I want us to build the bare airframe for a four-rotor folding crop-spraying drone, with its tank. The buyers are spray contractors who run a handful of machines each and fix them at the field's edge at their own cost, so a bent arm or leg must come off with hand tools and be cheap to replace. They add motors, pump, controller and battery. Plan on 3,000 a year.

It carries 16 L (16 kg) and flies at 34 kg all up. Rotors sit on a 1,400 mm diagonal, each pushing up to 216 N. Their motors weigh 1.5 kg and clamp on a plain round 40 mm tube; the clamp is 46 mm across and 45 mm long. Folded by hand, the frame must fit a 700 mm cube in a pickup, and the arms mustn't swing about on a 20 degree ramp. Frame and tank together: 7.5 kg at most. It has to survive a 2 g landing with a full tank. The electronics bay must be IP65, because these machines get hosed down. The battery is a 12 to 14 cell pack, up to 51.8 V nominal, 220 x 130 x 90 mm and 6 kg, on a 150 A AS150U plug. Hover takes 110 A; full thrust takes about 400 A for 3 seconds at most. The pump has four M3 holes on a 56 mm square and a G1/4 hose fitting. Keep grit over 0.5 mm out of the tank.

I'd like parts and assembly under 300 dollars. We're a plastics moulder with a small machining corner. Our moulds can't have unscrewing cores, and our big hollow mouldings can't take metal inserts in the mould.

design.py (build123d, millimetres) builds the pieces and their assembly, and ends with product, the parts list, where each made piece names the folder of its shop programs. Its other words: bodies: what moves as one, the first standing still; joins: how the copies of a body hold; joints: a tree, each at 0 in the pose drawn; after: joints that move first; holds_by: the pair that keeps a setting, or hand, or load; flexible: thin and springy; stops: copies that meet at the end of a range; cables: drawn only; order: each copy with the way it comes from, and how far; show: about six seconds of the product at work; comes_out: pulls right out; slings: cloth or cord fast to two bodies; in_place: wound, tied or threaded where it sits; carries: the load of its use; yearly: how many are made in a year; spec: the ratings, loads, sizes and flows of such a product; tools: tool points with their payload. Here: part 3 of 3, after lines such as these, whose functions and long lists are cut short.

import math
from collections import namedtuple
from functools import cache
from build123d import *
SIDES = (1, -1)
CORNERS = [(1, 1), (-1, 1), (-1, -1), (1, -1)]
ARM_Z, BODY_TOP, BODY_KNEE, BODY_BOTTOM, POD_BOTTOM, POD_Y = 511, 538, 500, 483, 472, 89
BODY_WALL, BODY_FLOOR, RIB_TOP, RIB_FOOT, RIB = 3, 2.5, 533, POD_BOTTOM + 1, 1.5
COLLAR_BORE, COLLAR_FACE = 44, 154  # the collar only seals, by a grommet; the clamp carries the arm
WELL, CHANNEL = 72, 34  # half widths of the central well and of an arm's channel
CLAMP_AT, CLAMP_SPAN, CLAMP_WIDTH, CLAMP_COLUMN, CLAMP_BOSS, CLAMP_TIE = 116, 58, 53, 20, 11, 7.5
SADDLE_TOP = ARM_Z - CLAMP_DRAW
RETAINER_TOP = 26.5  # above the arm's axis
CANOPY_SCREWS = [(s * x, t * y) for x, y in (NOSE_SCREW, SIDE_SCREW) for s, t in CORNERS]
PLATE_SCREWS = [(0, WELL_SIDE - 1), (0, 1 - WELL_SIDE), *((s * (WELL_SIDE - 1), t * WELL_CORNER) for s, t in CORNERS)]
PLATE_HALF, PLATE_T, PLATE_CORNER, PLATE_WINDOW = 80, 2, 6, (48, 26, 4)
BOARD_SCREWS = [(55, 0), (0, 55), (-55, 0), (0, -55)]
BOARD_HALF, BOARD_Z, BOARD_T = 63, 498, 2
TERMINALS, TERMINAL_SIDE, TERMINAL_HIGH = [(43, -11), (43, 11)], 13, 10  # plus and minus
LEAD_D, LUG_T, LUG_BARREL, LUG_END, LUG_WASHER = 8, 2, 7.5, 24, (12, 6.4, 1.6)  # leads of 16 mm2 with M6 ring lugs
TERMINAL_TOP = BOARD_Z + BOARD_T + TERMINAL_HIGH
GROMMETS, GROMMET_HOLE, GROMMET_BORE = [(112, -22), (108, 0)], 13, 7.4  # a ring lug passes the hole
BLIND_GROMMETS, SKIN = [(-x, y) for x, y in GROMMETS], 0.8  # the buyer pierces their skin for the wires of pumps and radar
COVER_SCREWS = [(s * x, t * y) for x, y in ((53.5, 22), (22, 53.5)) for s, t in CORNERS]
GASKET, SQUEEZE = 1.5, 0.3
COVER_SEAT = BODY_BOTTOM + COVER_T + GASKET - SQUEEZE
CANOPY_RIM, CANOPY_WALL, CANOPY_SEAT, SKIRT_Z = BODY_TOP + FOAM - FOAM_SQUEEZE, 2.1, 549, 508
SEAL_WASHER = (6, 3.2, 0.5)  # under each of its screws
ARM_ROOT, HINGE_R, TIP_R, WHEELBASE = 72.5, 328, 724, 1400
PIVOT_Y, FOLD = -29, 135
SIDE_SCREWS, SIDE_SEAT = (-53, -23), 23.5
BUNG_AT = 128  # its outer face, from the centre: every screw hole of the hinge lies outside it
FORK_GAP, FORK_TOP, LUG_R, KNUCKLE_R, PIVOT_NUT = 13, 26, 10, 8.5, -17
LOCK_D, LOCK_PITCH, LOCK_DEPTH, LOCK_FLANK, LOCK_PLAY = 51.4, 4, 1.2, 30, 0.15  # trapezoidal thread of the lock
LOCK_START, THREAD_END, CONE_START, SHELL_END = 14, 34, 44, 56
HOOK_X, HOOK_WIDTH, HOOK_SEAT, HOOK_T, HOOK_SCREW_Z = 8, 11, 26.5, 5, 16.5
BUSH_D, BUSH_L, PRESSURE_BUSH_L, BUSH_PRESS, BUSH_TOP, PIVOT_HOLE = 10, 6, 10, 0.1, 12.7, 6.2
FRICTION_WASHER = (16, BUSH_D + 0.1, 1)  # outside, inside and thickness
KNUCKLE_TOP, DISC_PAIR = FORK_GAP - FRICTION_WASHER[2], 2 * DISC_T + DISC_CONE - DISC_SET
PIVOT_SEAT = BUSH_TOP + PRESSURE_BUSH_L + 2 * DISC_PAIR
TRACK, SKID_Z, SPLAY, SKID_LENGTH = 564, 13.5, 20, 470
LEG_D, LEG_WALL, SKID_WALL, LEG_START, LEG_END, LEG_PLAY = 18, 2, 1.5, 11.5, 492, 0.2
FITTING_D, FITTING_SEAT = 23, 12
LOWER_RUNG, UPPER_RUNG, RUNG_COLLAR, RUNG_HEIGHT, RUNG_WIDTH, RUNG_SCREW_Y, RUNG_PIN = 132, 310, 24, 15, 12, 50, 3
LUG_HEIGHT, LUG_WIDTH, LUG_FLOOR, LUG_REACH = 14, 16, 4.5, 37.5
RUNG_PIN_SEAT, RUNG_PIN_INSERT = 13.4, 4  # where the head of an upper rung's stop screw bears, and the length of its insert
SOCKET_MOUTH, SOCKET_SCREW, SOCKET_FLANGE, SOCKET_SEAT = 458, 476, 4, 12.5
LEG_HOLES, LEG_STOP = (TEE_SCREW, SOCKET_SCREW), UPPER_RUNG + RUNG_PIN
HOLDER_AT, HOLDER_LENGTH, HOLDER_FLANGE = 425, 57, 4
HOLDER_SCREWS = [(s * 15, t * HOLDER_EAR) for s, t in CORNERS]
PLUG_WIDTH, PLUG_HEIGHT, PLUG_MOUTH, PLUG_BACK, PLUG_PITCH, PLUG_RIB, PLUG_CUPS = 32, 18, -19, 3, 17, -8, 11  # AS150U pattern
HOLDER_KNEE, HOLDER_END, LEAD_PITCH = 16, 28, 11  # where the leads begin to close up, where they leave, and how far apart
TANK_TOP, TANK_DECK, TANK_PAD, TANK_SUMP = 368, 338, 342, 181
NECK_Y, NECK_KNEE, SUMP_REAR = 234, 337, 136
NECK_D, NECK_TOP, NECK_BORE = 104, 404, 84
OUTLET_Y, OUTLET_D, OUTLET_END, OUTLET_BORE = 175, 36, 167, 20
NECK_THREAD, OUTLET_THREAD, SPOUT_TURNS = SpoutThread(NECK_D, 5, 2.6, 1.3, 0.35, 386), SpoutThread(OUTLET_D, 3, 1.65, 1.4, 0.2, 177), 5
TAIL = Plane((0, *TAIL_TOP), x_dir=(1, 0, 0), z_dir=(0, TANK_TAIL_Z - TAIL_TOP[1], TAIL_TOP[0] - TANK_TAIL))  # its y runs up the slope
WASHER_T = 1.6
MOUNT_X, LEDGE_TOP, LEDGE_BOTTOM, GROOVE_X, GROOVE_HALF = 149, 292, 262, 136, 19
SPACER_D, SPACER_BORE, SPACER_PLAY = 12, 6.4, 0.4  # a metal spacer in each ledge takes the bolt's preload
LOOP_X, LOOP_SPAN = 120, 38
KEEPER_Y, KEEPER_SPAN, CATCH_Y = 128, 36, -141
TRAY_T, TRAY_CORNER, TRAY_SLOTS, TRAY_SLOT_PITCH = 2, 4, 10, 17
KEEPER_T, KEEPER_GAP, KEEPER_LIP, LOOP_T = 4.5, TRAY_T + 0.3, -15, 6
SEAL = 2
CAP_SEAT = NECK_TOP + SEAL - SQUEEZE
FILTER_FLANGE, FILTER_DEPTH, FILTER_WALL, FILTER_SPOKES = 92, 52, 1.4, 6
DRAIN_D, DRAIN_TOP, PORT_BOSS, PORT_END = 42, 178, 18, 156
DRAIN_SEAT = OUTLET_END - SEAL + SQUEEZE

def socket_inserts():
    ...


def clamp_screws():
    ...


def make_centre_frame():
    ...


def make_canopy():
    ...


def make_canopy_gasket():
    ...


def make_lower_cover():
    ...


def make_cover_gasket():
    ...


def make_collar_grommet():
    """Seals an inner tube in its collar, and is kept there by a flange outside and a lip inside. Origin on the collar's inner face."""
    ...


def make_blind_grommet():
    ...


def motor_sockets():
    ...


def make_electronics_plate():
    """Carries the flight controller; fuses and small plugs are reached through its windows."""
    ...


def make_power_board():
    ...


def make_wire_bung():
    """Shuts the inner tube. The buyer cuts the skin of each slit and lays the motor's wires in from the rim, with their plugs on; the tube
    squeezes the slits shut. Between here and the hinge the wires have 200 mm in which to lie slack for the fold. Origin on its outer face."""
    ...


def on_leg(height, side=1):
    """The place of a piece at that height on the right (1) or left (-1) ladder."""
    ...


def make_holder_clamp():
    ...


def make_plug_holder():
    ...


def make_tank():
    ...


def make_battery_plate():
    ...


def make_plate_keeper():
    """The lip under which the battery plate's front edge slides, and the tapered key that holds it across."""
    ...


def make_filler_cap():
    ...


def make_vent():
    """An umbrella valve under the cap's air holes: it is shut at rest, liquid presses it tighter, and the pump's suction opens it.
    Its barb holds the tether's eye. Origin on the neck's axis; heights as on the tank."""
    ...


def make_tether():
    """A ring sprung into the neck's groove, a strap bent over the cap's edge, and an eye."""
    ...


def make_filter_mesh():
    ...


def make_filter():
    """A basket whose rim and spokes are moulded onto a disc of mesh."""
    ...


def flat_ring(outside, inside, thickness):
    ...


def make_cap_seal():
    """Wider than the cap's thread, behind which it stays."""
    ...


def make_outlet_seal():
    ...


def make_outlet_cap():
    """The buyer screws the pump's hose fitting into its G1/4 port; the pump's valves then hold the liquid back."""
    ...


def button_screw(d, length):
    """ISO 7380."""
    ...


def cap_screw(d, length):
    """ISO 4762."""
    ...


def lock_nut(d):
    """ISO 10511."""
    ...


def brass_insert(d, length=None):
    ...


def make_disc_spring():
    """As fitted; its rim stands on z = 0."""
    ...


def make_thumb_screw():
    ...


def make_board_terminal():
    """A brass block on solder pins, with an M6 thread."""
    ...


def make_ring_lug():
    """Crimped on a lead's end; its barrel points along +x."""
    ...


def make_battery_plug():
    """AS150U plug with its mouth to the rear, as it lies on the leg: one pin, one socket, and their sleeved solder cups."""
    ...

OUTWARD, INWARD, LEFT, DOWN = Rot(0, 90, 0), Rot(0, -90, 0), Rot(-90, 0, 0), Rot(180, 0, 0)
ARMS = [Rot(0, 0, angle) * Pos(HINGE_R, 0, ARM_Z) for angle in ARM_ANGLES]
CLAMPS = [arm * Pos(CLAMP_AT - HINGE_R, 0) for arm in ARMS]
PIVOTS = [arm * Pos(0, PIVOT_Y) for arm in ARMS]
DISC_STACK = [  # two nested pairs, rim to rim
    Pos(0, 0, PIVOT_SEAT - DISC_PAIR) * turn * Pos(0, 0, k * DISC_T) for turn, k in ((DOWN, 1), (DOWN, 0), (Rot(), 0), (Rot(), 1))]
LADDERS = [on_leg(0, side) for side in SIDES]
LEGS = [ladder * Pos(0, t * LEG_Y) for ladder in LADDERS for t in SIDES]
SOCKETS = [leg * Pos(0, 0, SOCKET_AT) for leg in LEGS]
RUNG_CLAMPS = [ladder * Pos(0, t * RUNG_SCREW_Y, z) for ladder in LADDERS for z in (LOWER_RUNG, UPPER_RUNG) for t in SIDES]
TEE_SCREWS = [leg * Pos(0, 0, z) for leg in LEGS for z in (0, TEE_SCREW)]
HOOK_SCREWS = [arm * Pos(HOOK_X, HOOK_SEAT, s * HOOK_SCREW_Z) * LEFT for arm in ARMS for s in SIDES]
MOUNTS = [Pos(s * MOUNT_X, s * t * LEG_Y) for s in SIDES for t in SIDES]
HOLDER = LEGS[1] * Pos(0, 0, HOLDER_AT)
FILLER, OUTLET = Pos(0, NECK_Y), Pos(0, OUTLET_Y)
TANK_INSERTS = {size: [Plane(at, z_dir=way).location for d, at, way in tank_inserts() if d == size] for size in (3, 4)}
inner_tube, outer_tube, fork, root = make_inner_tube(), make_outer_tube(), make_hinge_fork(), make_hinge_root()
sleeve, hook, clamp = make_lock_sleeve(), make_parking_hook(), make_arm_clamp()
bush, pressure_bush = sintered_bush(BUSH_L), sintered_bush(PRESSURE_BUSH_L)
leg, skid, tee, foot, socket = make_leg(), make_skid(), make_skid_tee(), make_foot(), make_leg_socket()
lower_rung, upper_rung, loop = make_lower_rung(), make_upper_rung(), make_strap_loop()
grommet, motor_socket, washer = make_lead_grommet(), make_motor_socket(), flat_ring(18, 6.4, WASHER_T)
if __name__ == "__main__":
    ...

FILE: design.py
    blind_grommet, collar_grommet, bung = make_blind_grommet(), make_collar_grommet(), make_wire_bung()
    seal_washer, friction_washer, disc_spring = flat_ring(*SEAL_WASHER), flat_ring(*FRICTION_WASHER), make_disc_spring()
    terminal, lug, lug_washer = make_board_terminal(), make_ring_lug(), flat_ring(*LUG_WASHER)
    spacer = flat_ring(SPACER_D, SPACER_BORE, LEDGE_TOP - LEDGE_BOTTOM)
    assembly = Compound(children=[
        Pos() * make_centre_frame(),  # Centre frame-1
        Pos() * make_canopy(),  # Canopy-1
        Pos(0, 0, BODY_TOP) * make_canopy_gasket(),  # Canopy gasket-1
        *[Pos(*at, CANOPY_RIM) * brass_insert(3) for at in CANOPY_SCREWS],  # Canopy insert
        *[Pos(*at, CANOPY_SEAT) * seal_washer for at in CANOPY_SCREWS],  # Sealing washer
        *[Pos(*at, CANOPY_SEAT + SEAL_WASHER[2]) * cap_screw(3, 16) for at in CANOPY_SCREWS],  # Canopy screw
        Pos(0, 0, BODY_BOTTOM) * make_lower_cover(),  # Lower cover-1
        Pos(0, 0, COVER_SEAT - GASKET) * make_cover_gasket(),  # Cover gasket-1
        *[Pos(*at, COVER_SEAT) * DOWN * brass_insert(3) for at in COVER_SCREWS],  # Cover insert
        *[Pos(*at, BODY_BOTTOM) * DOWN * button_screw(3, 10) for at in COVER_SCREWS],  # Cover screw
        Pos(0, 0, BOARD_Z) * make_power_board(),  # Power board-1
        *[Pos(0, 0, BOARD_Z + BOARD_T) * place * motor_socket for place in motor_sockets()],  # Motor socket
        *[Pos(*at, BOARD_Z + BOARD_T) * terminal for at in TERMINALS],  # Board terminal
        *[Pos(*at, TERMINAL_TOP) * lug for at in TERMINALS],  # Ring lug
        *[Pos(*at, TERMINAL_TOP + LUG_T) * lug_washer for at in TERMINALS],  # Terminal washer
        *[Pos(*at, TERMINAL_TOP + LUG_T + LUG_WASHER[2]) * button_screw(6, 10) for at in TERMINALS],  # Terminal screw
        *[Pos(*at, BOARD_Z) * brass_insert(3) for at in BOARD_SCREWS],  # Board insert
        *[Pos(*at, BOARD_Z + BOARD_T) * button_screw(3, 8) for at in BOARD_SCREWS],  # Board screw
        *[Pos(*at, BODY_BOTTOM) * grommet for at in GROMMETS],  # Lead grommet
        *[Pos(*at, BODY_BOTTOM) * blind_grommet for at in BLIND_GROMMETS],  # Blind grommet
        Pos(0, 0, RIB_TOP) * make_electronics_plate(),  # Electronics plate-1
        *[Pos(*at, RIB_TOP) * brass_insert(3) for at in PLATE_SCREWS],  # Plate insert
        *[Pos(*at, RIB_TOP + PLATE_T) * button_screw(3, 10) for at in PLATE_SCREWS],  # Plate screw
        *[place * clamp for place in CLAMPS],  # Arm clamp
        *[Pos(*at, SADDLE_TOP) * brass_insert(5) for at in clamp_screws()],  # Clamp insert
        *[Pos(*at, ARM_Z + CLAMP_COLUMN) * cap_screw(5, 30) for at in clamp_screws()],  # Clamp screw
        *[place * Pos(0, 0, RETAINER_TOP) * brass_insert(3) for place in CLAMPS],  # Retaining insert
        *[place * Pos(0, 0, RETAINER_TOP) * cap_screw(3, 10) for place in CLAMPS],  # Retaining screw
        *[arm * inner_tube for arm in ARMS],  # Inner tube
        *[arm * Pos(COLLAR_FACE - HINGE_R, 0) * OUTWARD * collar_grommet for arm in ARMS],  # Collar grommet
        *[arm * Pos(BUNG_AT - HINGE_R, 0) * INWARD * bung for arm in ARMS],  # Wire bung
        *[arm * fork for arm in ARMS],  # Hinge fork
        *[arm * Pos(x, s * SIDE_SEAT) * Rot(-90 * s, 0, 0) * button_screw(3, 8) for arm in ARMS for s in SIDES for x in SIDE_SCREWS],  # Fork screw
        *[arm * root for arm in ARMS],  # Hinge root
        *[arm * outer_tube for arm in ARMS],  # Outer tube
        *[arm * OUTWARD * sleeve for arm in ARMS],  # Lock sleeve
        *[pivot * turn * Pos(0, 0, BUSH_TOP - BUSH_L) * bush for pivot in PIVOTS for turn in (Rot(), DOWN)],  # Pivot bush
        *[pivot * turn * Pos(0, 0, KNUCKLE_TOP) * friction_washer for pivot in PIVOTS for turn in (Rot(), DOWN)],  # Friction washer
        *[pivot * Pos(0, 0, BUSH_TOP) * pressure_bush for pivot in PIVOTS],  # Pressure bush
        *[pivot * place * disc_spring for pivot in PIVOTS for place in DISC_STACK],  # Disc spring
        *[pivot * Pos(0, 0, PIVOT_SEAT) * button_screw(6, 50) for pivot in PIVOTS],  # Pivot bolt
        *[pivot * Pos(0, 0, PIVOT_NUT) * DOWN * lock_nut(6) for pivot in PIVOTS],  # Pivot nut
        *[arm * hook for arm in ARMS],  # Parking hook
        *[place * brass_insert(3) for place in HOOK_SCREWS],  # Hook insert
        *[place * Pos(0, 0, HOOK_T) * button_screw(3, 12) for place in HOOK_SCREWS],  # Hook screw
        *[place * socket for place in SOCKETS],  # Leg socket
        *[Pos(*at, BODY_BOTTOM) * DOWN * brass_insert(3) for at in socket_inserts()],  # Socket insert
        *[Pos(*at, BODY_BOTTOM - SOCKET_FLANGE) * DOWN * button_screw(3, 10) for at in socket_inserts()],  # Socket screw
        *[place * leg for place in LEGS],  # Leg
        *[place * Pos(SOCKET_SEAT, 0, SOCKET_SCREW) * OUTWARD * button_screw(3, 30) for place in LEGS],  # Leg screw
        *[place * Pos(-SOCKET_SEAT, 0, SOCKET_SCREW) * INWARD * lock_nut(3) for place in LEGS],  # Leg nut
        *[on_leg(LOWER_RUNG, side) * lower_rung for side in SIDES],  # Lower rung
        *[on_leg(UPPER_RUNG, side) * upper_rung for side in SIDES],  # Upper rung
        *[place * Pos(RUNG_WIDTH / 2 + 0.2, 0) * OUTWARD * button_screw(3, 18) for place in RUNG_CLAMPS],  # Rung screw
        *[place * Pos(-RUNG_WIDTH / 2 - 0.2, 0) * INWARD * lock_nut(3) for place in RUNG_CLAMPS],  # Rung nut
        *[place * Pos(RUNG_PIN_SEAT, 0, LEG_STOP) * OUTWARD * brass_insert(3, RUNG_PIN_INSERT) for place in LEGS],  # Rung insert
        *[place * Pos(RUNG_PIN_SEAT, 0, LEG_STOP) * OUTWARD * button_screw(3, 8) for place in LEGS],  # Rung stop screw
        *[place * tee for place in LEGS],  # Skid tee
        *[place * Pos(FITTING_SEAT, 0) * OUTWARD * button_screw(3, 30) for place in TEE_SCREWS],  # Tee screw
        *[place * Pos(-FITTING_SEAT, 0) * INWARD * lock_nut(3) for place in TEE_SCREWS],  # Tee nut
        *[ladder * skid for ladder in LADDERS],  # Skid
        *[ladder * Rot(-90 * t, 0, 0) * Pos(0, 0, SKID_LENGTH / 2) * foot for ladder in LADDERS for t in SIDES],  # Foot
        HOLDER * make_plug_holder(),  # Plug holder-1
        HOLDER * Rot(0, 0, 180) * make_holder_clamp(),  # Holder clamp-1
        HOLDER * make_battery_plug(),  # Battery plug-1
        *[HOLDER * Pos(HOLDER_FLANGE, *at) * OUTWARD * button_screw(3, 14) for at in HOLDER_SCREWS],  # Holder screw
        *[HOLDER * Pos(-HOLDER_FLANGE, *at) * INWARD * lock_nut(3) for at in HOLDER_SCREWS],  # Holder nut
        Pos() * make_tank(),  # Tank-1
        *[place * brass_insert(3) for place in TANK_INSERTS[3]],  # Tank insert
        *[place * brass_insert(4) for place in TANK_INSERTS[4]],  # Pad insert
        *[place * Pos(0, 0, LEDGE_TOP + LUG_FLOOR) * lock_nut(6) for place in MOUNTS],  # Tank nut
        *[place * Pos(0, 0, LEDGE_BOTTOM) * spacer for place in MOUNTS],  # Tank spacer
        *[place * Pos(0, 0, LEDGE_BOTTOM) * DOWN * washer for place in MOUNTS],  # Tank washer
        *[place * Pos(0, 0, LEDGE_BOTTOM - WASHER_T) * DOWN * cap_screw(6, 45) for place in MOUNTS],  # Tank bolt
        Pos(0, 0, TANK_PAD) * make_battery_plate(),  # Battery plate-1
        Pos(0, KEEPER_Y, TANK_PAD) * make_plate_keeper(),  # Plate keeper-1
        *[Pos(s * KEEPER_SPAN / 2, KEEPER_Y, TANK_PAD + KEEPER_T) * button_screw(3, 10) for s in SIDES],  # Keeper screw
        Pos(0, CATCH_Y, TANK_PAD + TRAY_T) * make_thumb_screw(),  # Thumb screw-1
        *[Pos(s * LOOP_X, 0, TANK_TOP) * loop for s in SIDES],  # Strap loop
        *[Pos(s * LOOP_X, t * LOOP_SPAN / 2, TANK_TOP + LOOP_T) * button_screw(3, 12) for s, t in CORNERS],  # Loop screw
        FILLER * Pos(0, 0, NECK_TOP) * make_filter(),  # Filter-1
        FILLER * Pos(0, 0, NECK_TOP) * make_filter_mesh(),  # Filter mesh-1
        FILLER * make_filler_cap(),  # Filler cap-1
        FILLER * Pos(0, 0, CAP_SEAT - SEAL) * make_cap_seal(),  # Cap seal-1
        FILLER * make_vent(),  # Vent-1
        FILLER * make_tether(),  # Tether-1
        OUTLET * make_outlet_cap(),  # Outlet cap-1
        OUTLET * Pos(0, 0, DRAIN_SEAT) * make_outlet_seal(),  # Outlet seal-1
    ])


def copies(name, count, first=1):
    return [f"{name}-{first + k}" for k in range(count)]


def point(place, *at):
    return [round(v, 2) for v in (place * Pos(*at)).position]


def way(place, *direction):
    return [round(v, 5) for v in (place * Pos(*direction)).position - place.position]


def put(names, direction, travel):
    return {"put": [names] if isinstance(names, str) else names, "from": list(direction), "travel": travel}


def made(folder, material, finish, **more):
    return {"folder": folder, "material": material, "finish": finish, **more}


def screwed_on(names, place, out, pitch, *travels):
    return {"put": [names], "path": [way(place, *(travel * v for v in out)) for travel in travels], "lead": pitch, "at": point(place, 0, 0, 0)}


UP, UNDER = (0, 0, 1), (0, 0, -1)


def arm_steps(n, arm):
    out, inward, left, right = way(arm, 1, 0, 0), way(arm, -1, 0, 0), way(arm, 0, 1, 0), way(arm, 0, -1, 0)
    return [
        {"group": f"outer arm {n}", "steps": [
            {"put": [f"Outer tube-{n}"]}, put(f"Hinge root-{n}", inward, 70),  # moulded on the tube, not slid on
            put(f"Pivot bush-{2 * n - 1}", UP, 14), put(f"Pivot bush-{2 * n}", UNDER, 14),
            put(f"Friction washer-{2 * n - 1}", UP, 5), put(f"Friction washer-{2 * n}", UNDER, 5)]},
        {"group": f"arm {n}", "steps": [
            {"put": [f"Inner tube-{n}"]}, put(f"Hinge fork-{n}", out, 70),
            put(copies("Fork screw", 2, 4 * n - 3), left, 10), put(copies("Fork screw", 2, 4 * n - 1), right, 10),
            put(f"Wire bung-{n}", inward, 60), put(copies("Hook insert", 2, 2 * n - 1), left, 10), put(f"@outer arm {n}", out, 65),
            put(f"Pressure bush-{n}", UP, 15), *(put(disc, UP, 6) for disc in copies("Disc spring", 4, 4 * n - 3)),
            put(f"Pivot nut-{n}", UNDER, 12), put(f"Pivot bolt-{n}", UP, 55),
            screwed_on(f"Lock sleeve-{n}", arm, (1, 0, 0), LOCK_PITCH, 24, 370),
            put(f"Parking hook-{n}", left, 15), put(copies("Hook screw", 2, 2 * n - 1), left, 15)]},
        put(f"Collar grommet-{n}", out, 15), put(f"@arm {n}", out, 100),
        {"group": f"clamp {n}", "steps": [{"put": [f"Arm clamp-{n}"]}, put(f"Retaining insert-{n}", UP, 10)]},
        put(f"@clamp {n}", UP, 35), put(f"Retaining screw-{n}", UP, 15), put(copies("Clamp screw", 4, 4 * n - 3), UP, 35),
    ]


def ladder_steps(n, ladder):
    out, inward, up, down = way(ladder, 1, 0, 0), way(ladder, -1, 0, 0), way(ladder, 0, 0, 1), way(ladder, 0, 0, -1)
    pair, four = 2 * n - 1, 4 * n - 3
    return [
        {"group": f"ladder {n}", "steps": [
            {"put": [f"Skid-{n}"]},
            put(f"Skid tee-{pair}", way(ladder, 0, 1, 0), 200), put(f"Skid tee-{pair + 1}", way(ladder, 0, -1, 0), 200),
            put(copies("Leg", 2, pair), up, 25), put(copies("Tee screw", 4, four), out, 35), put(copies("Tee nut", 4, four), inward, 10),
            {"group": f"upper rung {n}", "steps": [{"put": [f"Upper rung-{n}"]}, put(copies("Rung insert", 2, pair), out, 8)]},
            put(f"Lower rung-{n}", up, 380), put(f"@upper rung {n}", up, 210), put(copies("Tank nut", 2, pair), up, 25),
            put(copies("Rung stop screw", 2, pair), out, 12),
            put(copies("Rung screw", 4, four), out, 22), put(copies("Rung nut", 4, four), inward, 10),
            put(f"Foot-{pair}", way(ladder, 0, 1, 0), 55), put(f"Foot-{pair + 1}", way(ladder, 0, -1, 0), 55)]},
        put(f"@ladder {n}", down, 40), put(copies("Leg screw", 2, pair), out, 35), put(copies("Leg nut", 2, pair), inward, 10),
    ]


def lead(k, colour):
    """A battery lead: forward out of its cup, up beside the leg, through its grommet and the well's notch into its ring lug."""
    (x, y), (lug_x, lug_y), middle, level = GROMMETS[k], TERMINALS[k], (LEG_D + PLUG_HEIGHT) / 2, TERMINAL_TOP + LUG_BARREL / 2
    forward, inward = way(HOLDER, 0, 1, 0), [-1, 0, 0]
    return {"d": LEAD_D, "finish": f"{colour} plastic", "through": [
        ["frame", point(HOLDER, middle, PLUG_CUPS, SIDES[k] * PLUG_PITCH / 2), forward],
        ["frame", point(HOLDER, middle, HOLDER_END, SIDES[k] * LEAD_PITCH / 2), forward],
        ["frame", [x, y, BODY_BOTTOM - 3], UP], ["frame", [x, y, BODY_BOTTOM + 7], UP],
        ["frame", [WELL + 6, lug_y, level], inward], ["frame", [lug_x + LUG_END, lug_y, level], inward]]}


NYLON, BLACK, ALLOY, ANODISED = "PA6-GF30", "#262628 plastic", "aluminium 6061-T6", "#2a2a2c anodised"
FASTENERS = {  # a screw without a lock nut has a dry locking patch
    "INSERT M3x6": ("Canopy insert", "Cover insert", "Board insert", "Plate insert", "Retaining insert", "Hook insert", "Socket insert",
                    "Tank insert"),
    "INSERT M3x4": ("Rung insert",), "INSERT M4x8": ("Pad insert",), "INSERT M5x10": ("Clamp insert",),
    "ISO4762 M3x10": ("Retaining screw",), "ISO4762 M3x16": ("Canopy screw",), "ISO4762 M5x30": ("Clamp screw",), "ISO4762 M6x45": ("Tank bolt",),
    "ISO7380 M3x8": ("Board screw", "Fork screw", "Rung stop screw"), "ISO7380 M3x14": ("Holder screw",),
    "ISO7380 M3x10": ("Cover screw", "Plate screw", "Socket screw", "Keeper screw"), "ISO7380 M3x12": ("Hook screw", "Loop screw"),
    "ISO7380 M3x18": ("Rung screw",), "ISO7380 M3x30": ("Leg screw", "Tee screw"), "ISO7380 M6x10": ("Terminal screw",),
    "ISO7380 M6x50": ("Pivot bolt",), "ISO7089 M6": ("Terminal washer",),
    "ISO10511 M3": ("Leg nut", "Rung nut", "Tee nut", "Holder nut"), "ISO7040 M6": ("Pivot nut", "Tank nut"),
}
FRAME_INSERTS_ABOVE = [*copies("Canopy insert", 8), *copies("Plate insert", 6), *copies("Board insert", 4), *copies("Clamp insert", 16)]
FRAME_INSERTS_BELOW = [*copies("Cover insert", 8), *copies("Socket insert", 16)]
FLOOR_GROMMETS = [*copies("Lead grommet", 2), *copies("Blind grommet", 2)]
NUMBERS, UNLOCKED, SLEEVE_OFF, CAP_OFF = (1, 2, 3, 4), 360 * 10.5, 360 * 13, 360 * 4

product = {
    "name": "Four-arm folding spray drone frame, 16 L",
    "yearly": 3000,
    "pieces": {
        "Centre frame": made("centre_frame", NYLON, BLACK),
        "Canopy": made("canopy", "ASA", "#2424f0 plastic"),
        "Canopy gasket": made("canopy_gasket", "foam", "black rubber"),
        "Lower cover": made("lower_cover", NYLON, BLACK),
        "Cover gasket": made("cover_gasket", "silicone", "black rubber"),
        "Power board": made("power_board", "FR4", "black"),
        "Electronics plate": made("electronics_plate", "phenolic laminate", BLACK),
        "Lead grommet": made("lead_grommet", "rubber EPDM", "black rubber"),
        "Blind grommet": made("blind_grommet", "rubber EPDM", "black rubber"),
        "Wire bung": made("wire_bung", "rubber EPDM", "black rubber"),
        "Collar grommet": made("collar_grommet", "rubber EPDM", "black rubber"),
        "Arm clamp": made("arm_clamp", NYLON, BLACK),
        "Inner tube": made("inner_tube", ALLOY, ANODISED),
        "Hinge fork": made("hinge_fork", NYLON, BLACK),
        "Hinge root": made("hinge_root", NYLON, BLACK),
        "Lock sleeve": made("lock_sleeve", NYLON, BLACK),
        "Parking hook": made("parking_hook", NYLON, BLACK),
        "Leg socket": made("leg_socket", NYLON, BLACK),
        "Leg": made("leg", ALLOY, ANODISED),
        "Lower rung": made("lower_rung", NYLON, BLACK),
        "Upper rung": made("upper_rung", NYLON, BLACK),
        "Skid tee": made("skid_tee", NYLON, BLACK),
        "Skid": made("skid", ALLOY, ANODISED),
        "Foot": made("foot", "rubber EPDM", "black rubber"),
        "Plug holder": made("plug_holder", NYLON + " V0", BLACK),
        "Holder clamp": made("holder_clamp", NYLON, BLACK),
        "Tank": made("tank", "HDPE", "#f0eeee plastic"),
        "Battery plate": made("battery_plate", "aluminium 5052-H32", ANODISED),
        "Plate keeper": made("plate_keeper", NYLON, BLACK),
        "Strap loop": made("strap_loop", NYLON, BLACK),
        "Filter": made("filter", "PP", "white plastic"),
        "Filler cap": made("filler_cap", "PP", BLACK),
        "Cap seal": made("cap_seal", "silicone", "white rubber"),
        "Vent": made("vent", "rubber EPDM", "black rubber"),
        "Tether": made("tether", "PP", BLACK, flexible=True),
        "Outlet cap": made("outlet_cap", "PP", BLACK),
        "Outlet seal": made("outlet_seal", "silicone", "white rubber"),
        "Outer tube": {"bought": "roll-wrapped carbon fibre tube 40 x 37, cut to 393 and cross-drilled", "material": "carbon fibre",
                       "finish": "#3c3c3e plastic", "grams": 110},
        "Pivot bush": {"bought": "sintered bronze bush 6 x 10 x 6", "material": "sintered bronze", "finish": "bronze", "grams": 2},
        "Pressure bush": {"bought": "sintered bronze bush 6 x 10 x 10", "material": "sintered bronze", "finish": "bronze", "grams": 3.3},
        "Friction washer": {"bought": "vulcanised fibre washer DIN 7603 A, 10 x 16 x 1", "material": "vulcanised fibre", "finish": "black plastic",
                            "grams": 0.15},
        "Disc spring": {"bought": "disc spring DIN 2093 A, 12.5 x 6.2 x 0.7, 660 N", "material": "stainless spring steel 301",
                        "finish": "stainless steel", "grams": 0.5, "flexible": True},
        "Board terminal": {"bought": "board terminal M6, 13 x 13, 25 pins, 250 A", "material": "brass, tinned", "finish": "tin", "grams": 13,
                           "threads": [{"male": False, "d": 6, "pitch": 1, "from": [0, 0, TERMINAL_HIGH], "to": [0, 0, 1.5]}]},
        "Ring lug": {"bought": "bare ring terminal 16 mm2, M6", "material": "copper, tinned", "finish": "tin", "grams": 4.9},
        "Tank spacer": {"bought": "aluminium round spacer M6 x 30, plain, outside 12", "material": "aluminium", "finish": "aluminium", "grams": 6.6},
        "Filter mesh": {"bought": "woven wire mesh disc 66, 40 mesh", "material": "stainless steel 316", "finish": "stainless steel", "grams": 4},
        "Sealing washer": {"bought": "polyamide washer DIN 433, 3.2 x 6 x 0.5", "material": "PA6", "finish": "black plastic", "grams": 0.01},
        "Motor socket": {"bought": "XT90PW right-angle board socket, 2 pole, 90 A, 120 A peak", "material": "PA6", "finish": "#e8c020 plastic",
                         "grams": 8},
        "Battery plug": {"bought": "AS150U anti-spark connector, 2 + 4 pole, 150 A", "material": "PA6", "finish": "#e8c020 plastic", "grams": 26},
        "Tank washer": {"bought": "large washer ISO7093 M6, 18 x 1.6", "material": "stainless steel 304", "finish": "stainless steel", "grams": 2.8},
        "Thumb screw": {"bought": "knurled thumb screw M3 x 8, with collar, head 12 x 7.5", "material": "stainless steel 303",
                        "finish": "stainless steel", "grams": 3.6,
                        "threads": [{"male": True, "d": 3, "pitch": 0.5, "from": [0, 0, 0], "to": [0, 0, -8]}]},
        **{name: {"bought": size, "finish": "brass" if "INSERT" in size else "stainless steel"} for size, names in FASTENERS.items()
           for name in names},
    },
    "bodies": {
        "frame": ["Centre frame-1"],
        **{f"arm {n}": [f"Hinge root-{n}", f"Outer tube-{n}", *copies("Pivot bush", 2, 2 * n - 1), *copies("Friction washer", 2, 2 * n - 1)]
           for n in NUMBERS},
        **{f"sleeve {n}": [f"Lock sleeve-{n}"] for n in NUMBERS},
        "cap": ["Filler cap-1", "Cap seal-1", "Vent-1"],
        "outlet cap": ["Outlet cap-1", "Outlet seal-1"],
    },
    "joins": [
        *([insert, "Centre frame-1", "press"] for insert in FRAME_INSERTS_ABOVE + FRAME_INSERTS_BELOW),
        *([insert, "Tank-1", "press"] for insert in copies("Tank insert", 11) + copies("Pad insert", 6)),
        *([f"Hinge root-{n}", f"Outer tube-{n}", "overmould"] for n in NUMBERS),
        *([f"Retaining insert-{n}", f"Arm clamp-{n}", "press"] for n in NUMBERS),
        *([f"Hook insert-{2 * n - k}", f"Hinge fork-{n}", "press"] for n in NUMBERS for k in (0, 1)),
        *([f"Pivot bush-{2 * n - k}", f"Hinge root-{n}", "press"] for n in NUMBERS for k in (0, 1)),
        *([f"Hinge fork-{n}", f"Inner tube-{n}", "press"] for n in NUMBERS),
        *([part, "Power board-1", "solder"] for part in copies("Motor socket", 4) + copies("Board terminal", 2)),
        ["Canopy gasket-1", "Centre frame-1", "glue"],
        ["Filter-1", "Filter mesh-1", "overmould"],
        *([f"Rung insert-{n}", f"Upper rung-{(n + 1) // 2}", "press"] for n in NUMBERS),
        *([f"Leg-{n}", f"Leg socket-{n}", "press"] for n in NUMBERS),
        *([f"{rung}-{(n + 1) // 2}", f"Leg-{n}", "clamp"] for n in NUMBERS for rung in ("Lower rung", "Upper rung")),
        *([f"Foot-{n}", f"Skid-{(n + 1) // 2}", "press"] for n in NUMBERS),
        ["Plug holder-1", "Leg-2", "clamp"],
        ["Vent-1", "Filler cap-1", "press"],  # vent and floor grommets also catch behind the wall with a lip
        *([grommet, "Centre frame-1", "press"] for grommet in FLOOR_GROMMETS),
        *([f"Collar grommet-{n}", "Centre frame-1", "snap"] for n in NUMBERS),
        *([f"Wire bung-{n}", f"Inner tube-{n}", "press"] for n in NUMBERS),
    ],
    "joints": [
        *({"name": f"fold {n}", "type": "hinge", "on": "frame", "moves": f"arm {n}", "at": point(pivot, 0, 0, 0), "axis": UNDER, "range": [0, FOLD],
           "after": {f"lock {n}": UNLOCKED}, "holds_by": [f"Friction washer-{2 * n}", f"Hinge fork-{n}"]}
          for n, pivot in zip(NUMBERS, PIVOTS)),
        *({"name": f"lock {n}", "type": "screw", "on": f"arm {n}", "moves": f"sleeve {n}", "at": point(arm, THREAD_END, 0, 0),
           "axis": way(arm, 1, 0, 0), "pitch": LOCK_PITCH, "range": [0, SLEEVE_OFF], "comes_out": True} for n, arm in zip(NUMBERS, ARMS)),
        {"name": "filler", "type": "screw", "on": "frame", "moves": "cap", "at": point(FILLER, 0, 0, NECK_TOP), "axis": UP,
         "pitch": NECK_THREAD.pitch, "range": [0, CAP_OFF], "comes_out": True},
        {"name": "outlet", "type": "screw", "on": "frame", "moves": "outlet cap", "at": point(OUTLET, 0, 0, OUTLET_END), "axis": UNDER,
         "pitch": OUTLET_THREAD.pitch, "range": [0, CAP_OFF], "comes_out": True},
    ],
    "stops": [{"joint": f"fold {n}", "at": at, "between": [f"Hinge root-{n}", f"Hinge fork-{n}"]} for n in NUMBERS for at in (0, FOLD)],
    "slings": [["Tether-1", "frame", "cap"]],
    # One rail: the buyer's 12 to 14 cell pack with its own protection, 44.4 to 51.8 V, 110 A in hover. It comes in at the battery plug and runs by
    # two 16 mm2 leads to M6 terminals on the power board. Plug, leads and board bear 150 A steadily. Full thrust on all four rotors, 407 A, lasts
    # 3 s at most, since it drives the loaded craft up at 1.6 g; that warms the leads by 10 K, the board by 15 K and the plug's contacts by 35 K.
    # The board feeds four XT90 motor sockets (26 A each in hover, 100 A at full thrust; unfused, so that no fuse stops a rotor in flight), two XT60
    # pump sockets through 10 A fuses, and an XT30 for the flight controller's power module through a 5 A fuse. Pulling the plug stops all.
    # Motors, pumps and sensors are not part of the frame. A motor's wires pass hinge, tube, slit bung and the well's notch, and run straight on to
    # their socket; the others pass the blind grommets. The plug's four signal pins are left free for a smart pack's data line.
    "cables": [lead(0, "red"), lead(1, "black")],
    "order": [
        {"put": ["Centre frame-1"]}, put(FRAME_INSERTS_ABOVE, UP, 45), put(FRAME_INSERTS_BELOW, UNDER, 15),
        put(copies("Blind grommet", 2), UNDER, 10),
        {"group": "board", "steps": [{"put": ["Power board-1"]}, put(copies("Motor socket", 4) + copies("Board terminal", 2), UP, 10)]},
        put("@board", UP, 50), put(copies("Board screw", 4), UP, 45),
        put("Cover gasket-1", UNDER, 15), put("Lower cover-1", UNDER, 20), put(copies("Cover screw", 8), UNDER, 15),
        put(copies("Leg socket", 4), UNDER, 20), put(copies("Socket screw", 16), UNDER, 15),
        *(step for n, ladder in enumerate(LADDERS, 1) for step in ladder_steps(n, ladder)),
        {"group": "plug", "steps": [{"put": ["Plug holder-1"]}, put("Battery plug-1", way(HOLDER, -1, 0, 0), 35)]},
        put("@plug", way(HOLDER, 1, 0, 0), 25), put("Holder clamp-1", way(HOLDER, -1, 0, 0), 20),
        put(copies("Holder screw", 4), way(HOLDER, 1, 0, 0), 15), put(copies("Holder nut", 4), way(HOLDER, -1, 0, 0), 10),
        # plug, leads, grommets and lugs come as one tested harness, whose lugs go up through the floor's holes
        put(copies("Lead grommet", 2), UNDER, 10), put(copies("Ring lug", 2), UP, 35), put(copies("Terminal washer", 2), UP, 30),
        put(copies("Terminal screw", 2), UP, 40),
        *(step for n, arm in zip(NUMBERS, ARMS) for step in arm_steps(n, arm)),
        {"group": "filler cap", "steps": [{"put": ["Filler cap-1"]}, put("Cap seal-1", UNDER, 40), put("Vent-1", UNDER, 45)]},
        {"group": "filter", "steps": [{"put": ["Filter mesh-1"]}, put("Filter-1", UP, 10)]},  # moulded on the mesh
        {"group": "outlet cap", "steps": [{"put": ["Outlet cap-1"]}, put("Outlet seal-1", UP, 15)]},
        {"group": "tank", "steps": [
            {"put": ["Tank-1"]}, put([*copies("Tank insert", 6), "Tank insert-11"], UP, 10), put(copies("Tank insert", 4, 7), UNDER, 10),
            put(copies("Pad insert", 6), way(TAIL.location, *UP), 12), put("Plate keeper-1", UP, 30), put(copies("Keeper screw", 2), UP, 15),
            put("Battery plate-1", (0, -1, 0), 300), put("Thumb screw-1", UP, 12), put(copies("Strap loop", 2), UP, 10),
            put(copies("Loop screw", 4), UP, 15),
            {"put": ["Tether-1"], "in_place": "threaded"},  # its ring is sprung over the neck's thread, and its strap held aside
            put("@filter", UP, 60), screwed_on("@filler cap", FILLER, UP, NECK_THREAD.pitch, 20, 25),
            screwed_on("@outlet cap", OUTLET, UNDER, OUTLET_THREAD.pitch, 12, 5)]},
        put("@tank", UNDER, 130), put(copies("Tank spacer", 4), UNDER, 35), put(copies("Tank washer", 4), UNDER, 10),
        put(copies("Tank bolt", 4), UNDER, 50),
        put("Electronics plate-1", UP, 15), put(copies("Plate screw", 6), UP, 12),
        put("Canopy gasket-1", UP, 15), put("Canopy-1", UP, 45), put(copies("Sealing washer", 8), UP, 25), put(copies("Canopy screw", 8), UP, 30),
    ],
    "show": [
        {"move": {f"lock {n}": UNLOCKED for n in NUMBERS}, "seconds": 1},
        {"move": {f"fold {n}": FOLD for n in NUMBERS}, "seconds": 1.7},
        {"move": {f"fold {n}": 0 for n in NUMBERS}, "seconds": 1.7},
        {"move": {f"lock {n}": 0 for n in NUMBERS}, "seconds": 1},
        {"move": {"filler": 360}, "seconds": 0.4},
        {"move": {"filler": 0}, "seconds": 0.4},
    ],
    "tools": [{"on": "Tank-1", "at": [0, 0, 270], "payload_kg": 16}],
    "carries": [{"on": ["Tank-1"], "newtons": 157}, {"on": ["Battery plate-1"], "newtons": 60}],
    "spec": {
        "size": [1050, 1050, 600], "grams": 6500, "volts": 51.8, "ip": 65,
        "loads": [{"on": "Outer tube-1", "newtons": 216, "way": UP, "at": point(ARMS[0], WHEELBASE / 2 - HINGE_R, 0, 0)}],  # one rotor at full thrust
        "flows": [{"of": "water", "bar": 0.02, "in": [0, NECK_Y, NECK_TOP - FILTER_DEPTH - 10], "out": [0, OUTLET_Y, PORT_END + 2], "bore": 8}],
        "mates": [["Outlet cap-1", "G1/4"]],
    },
}
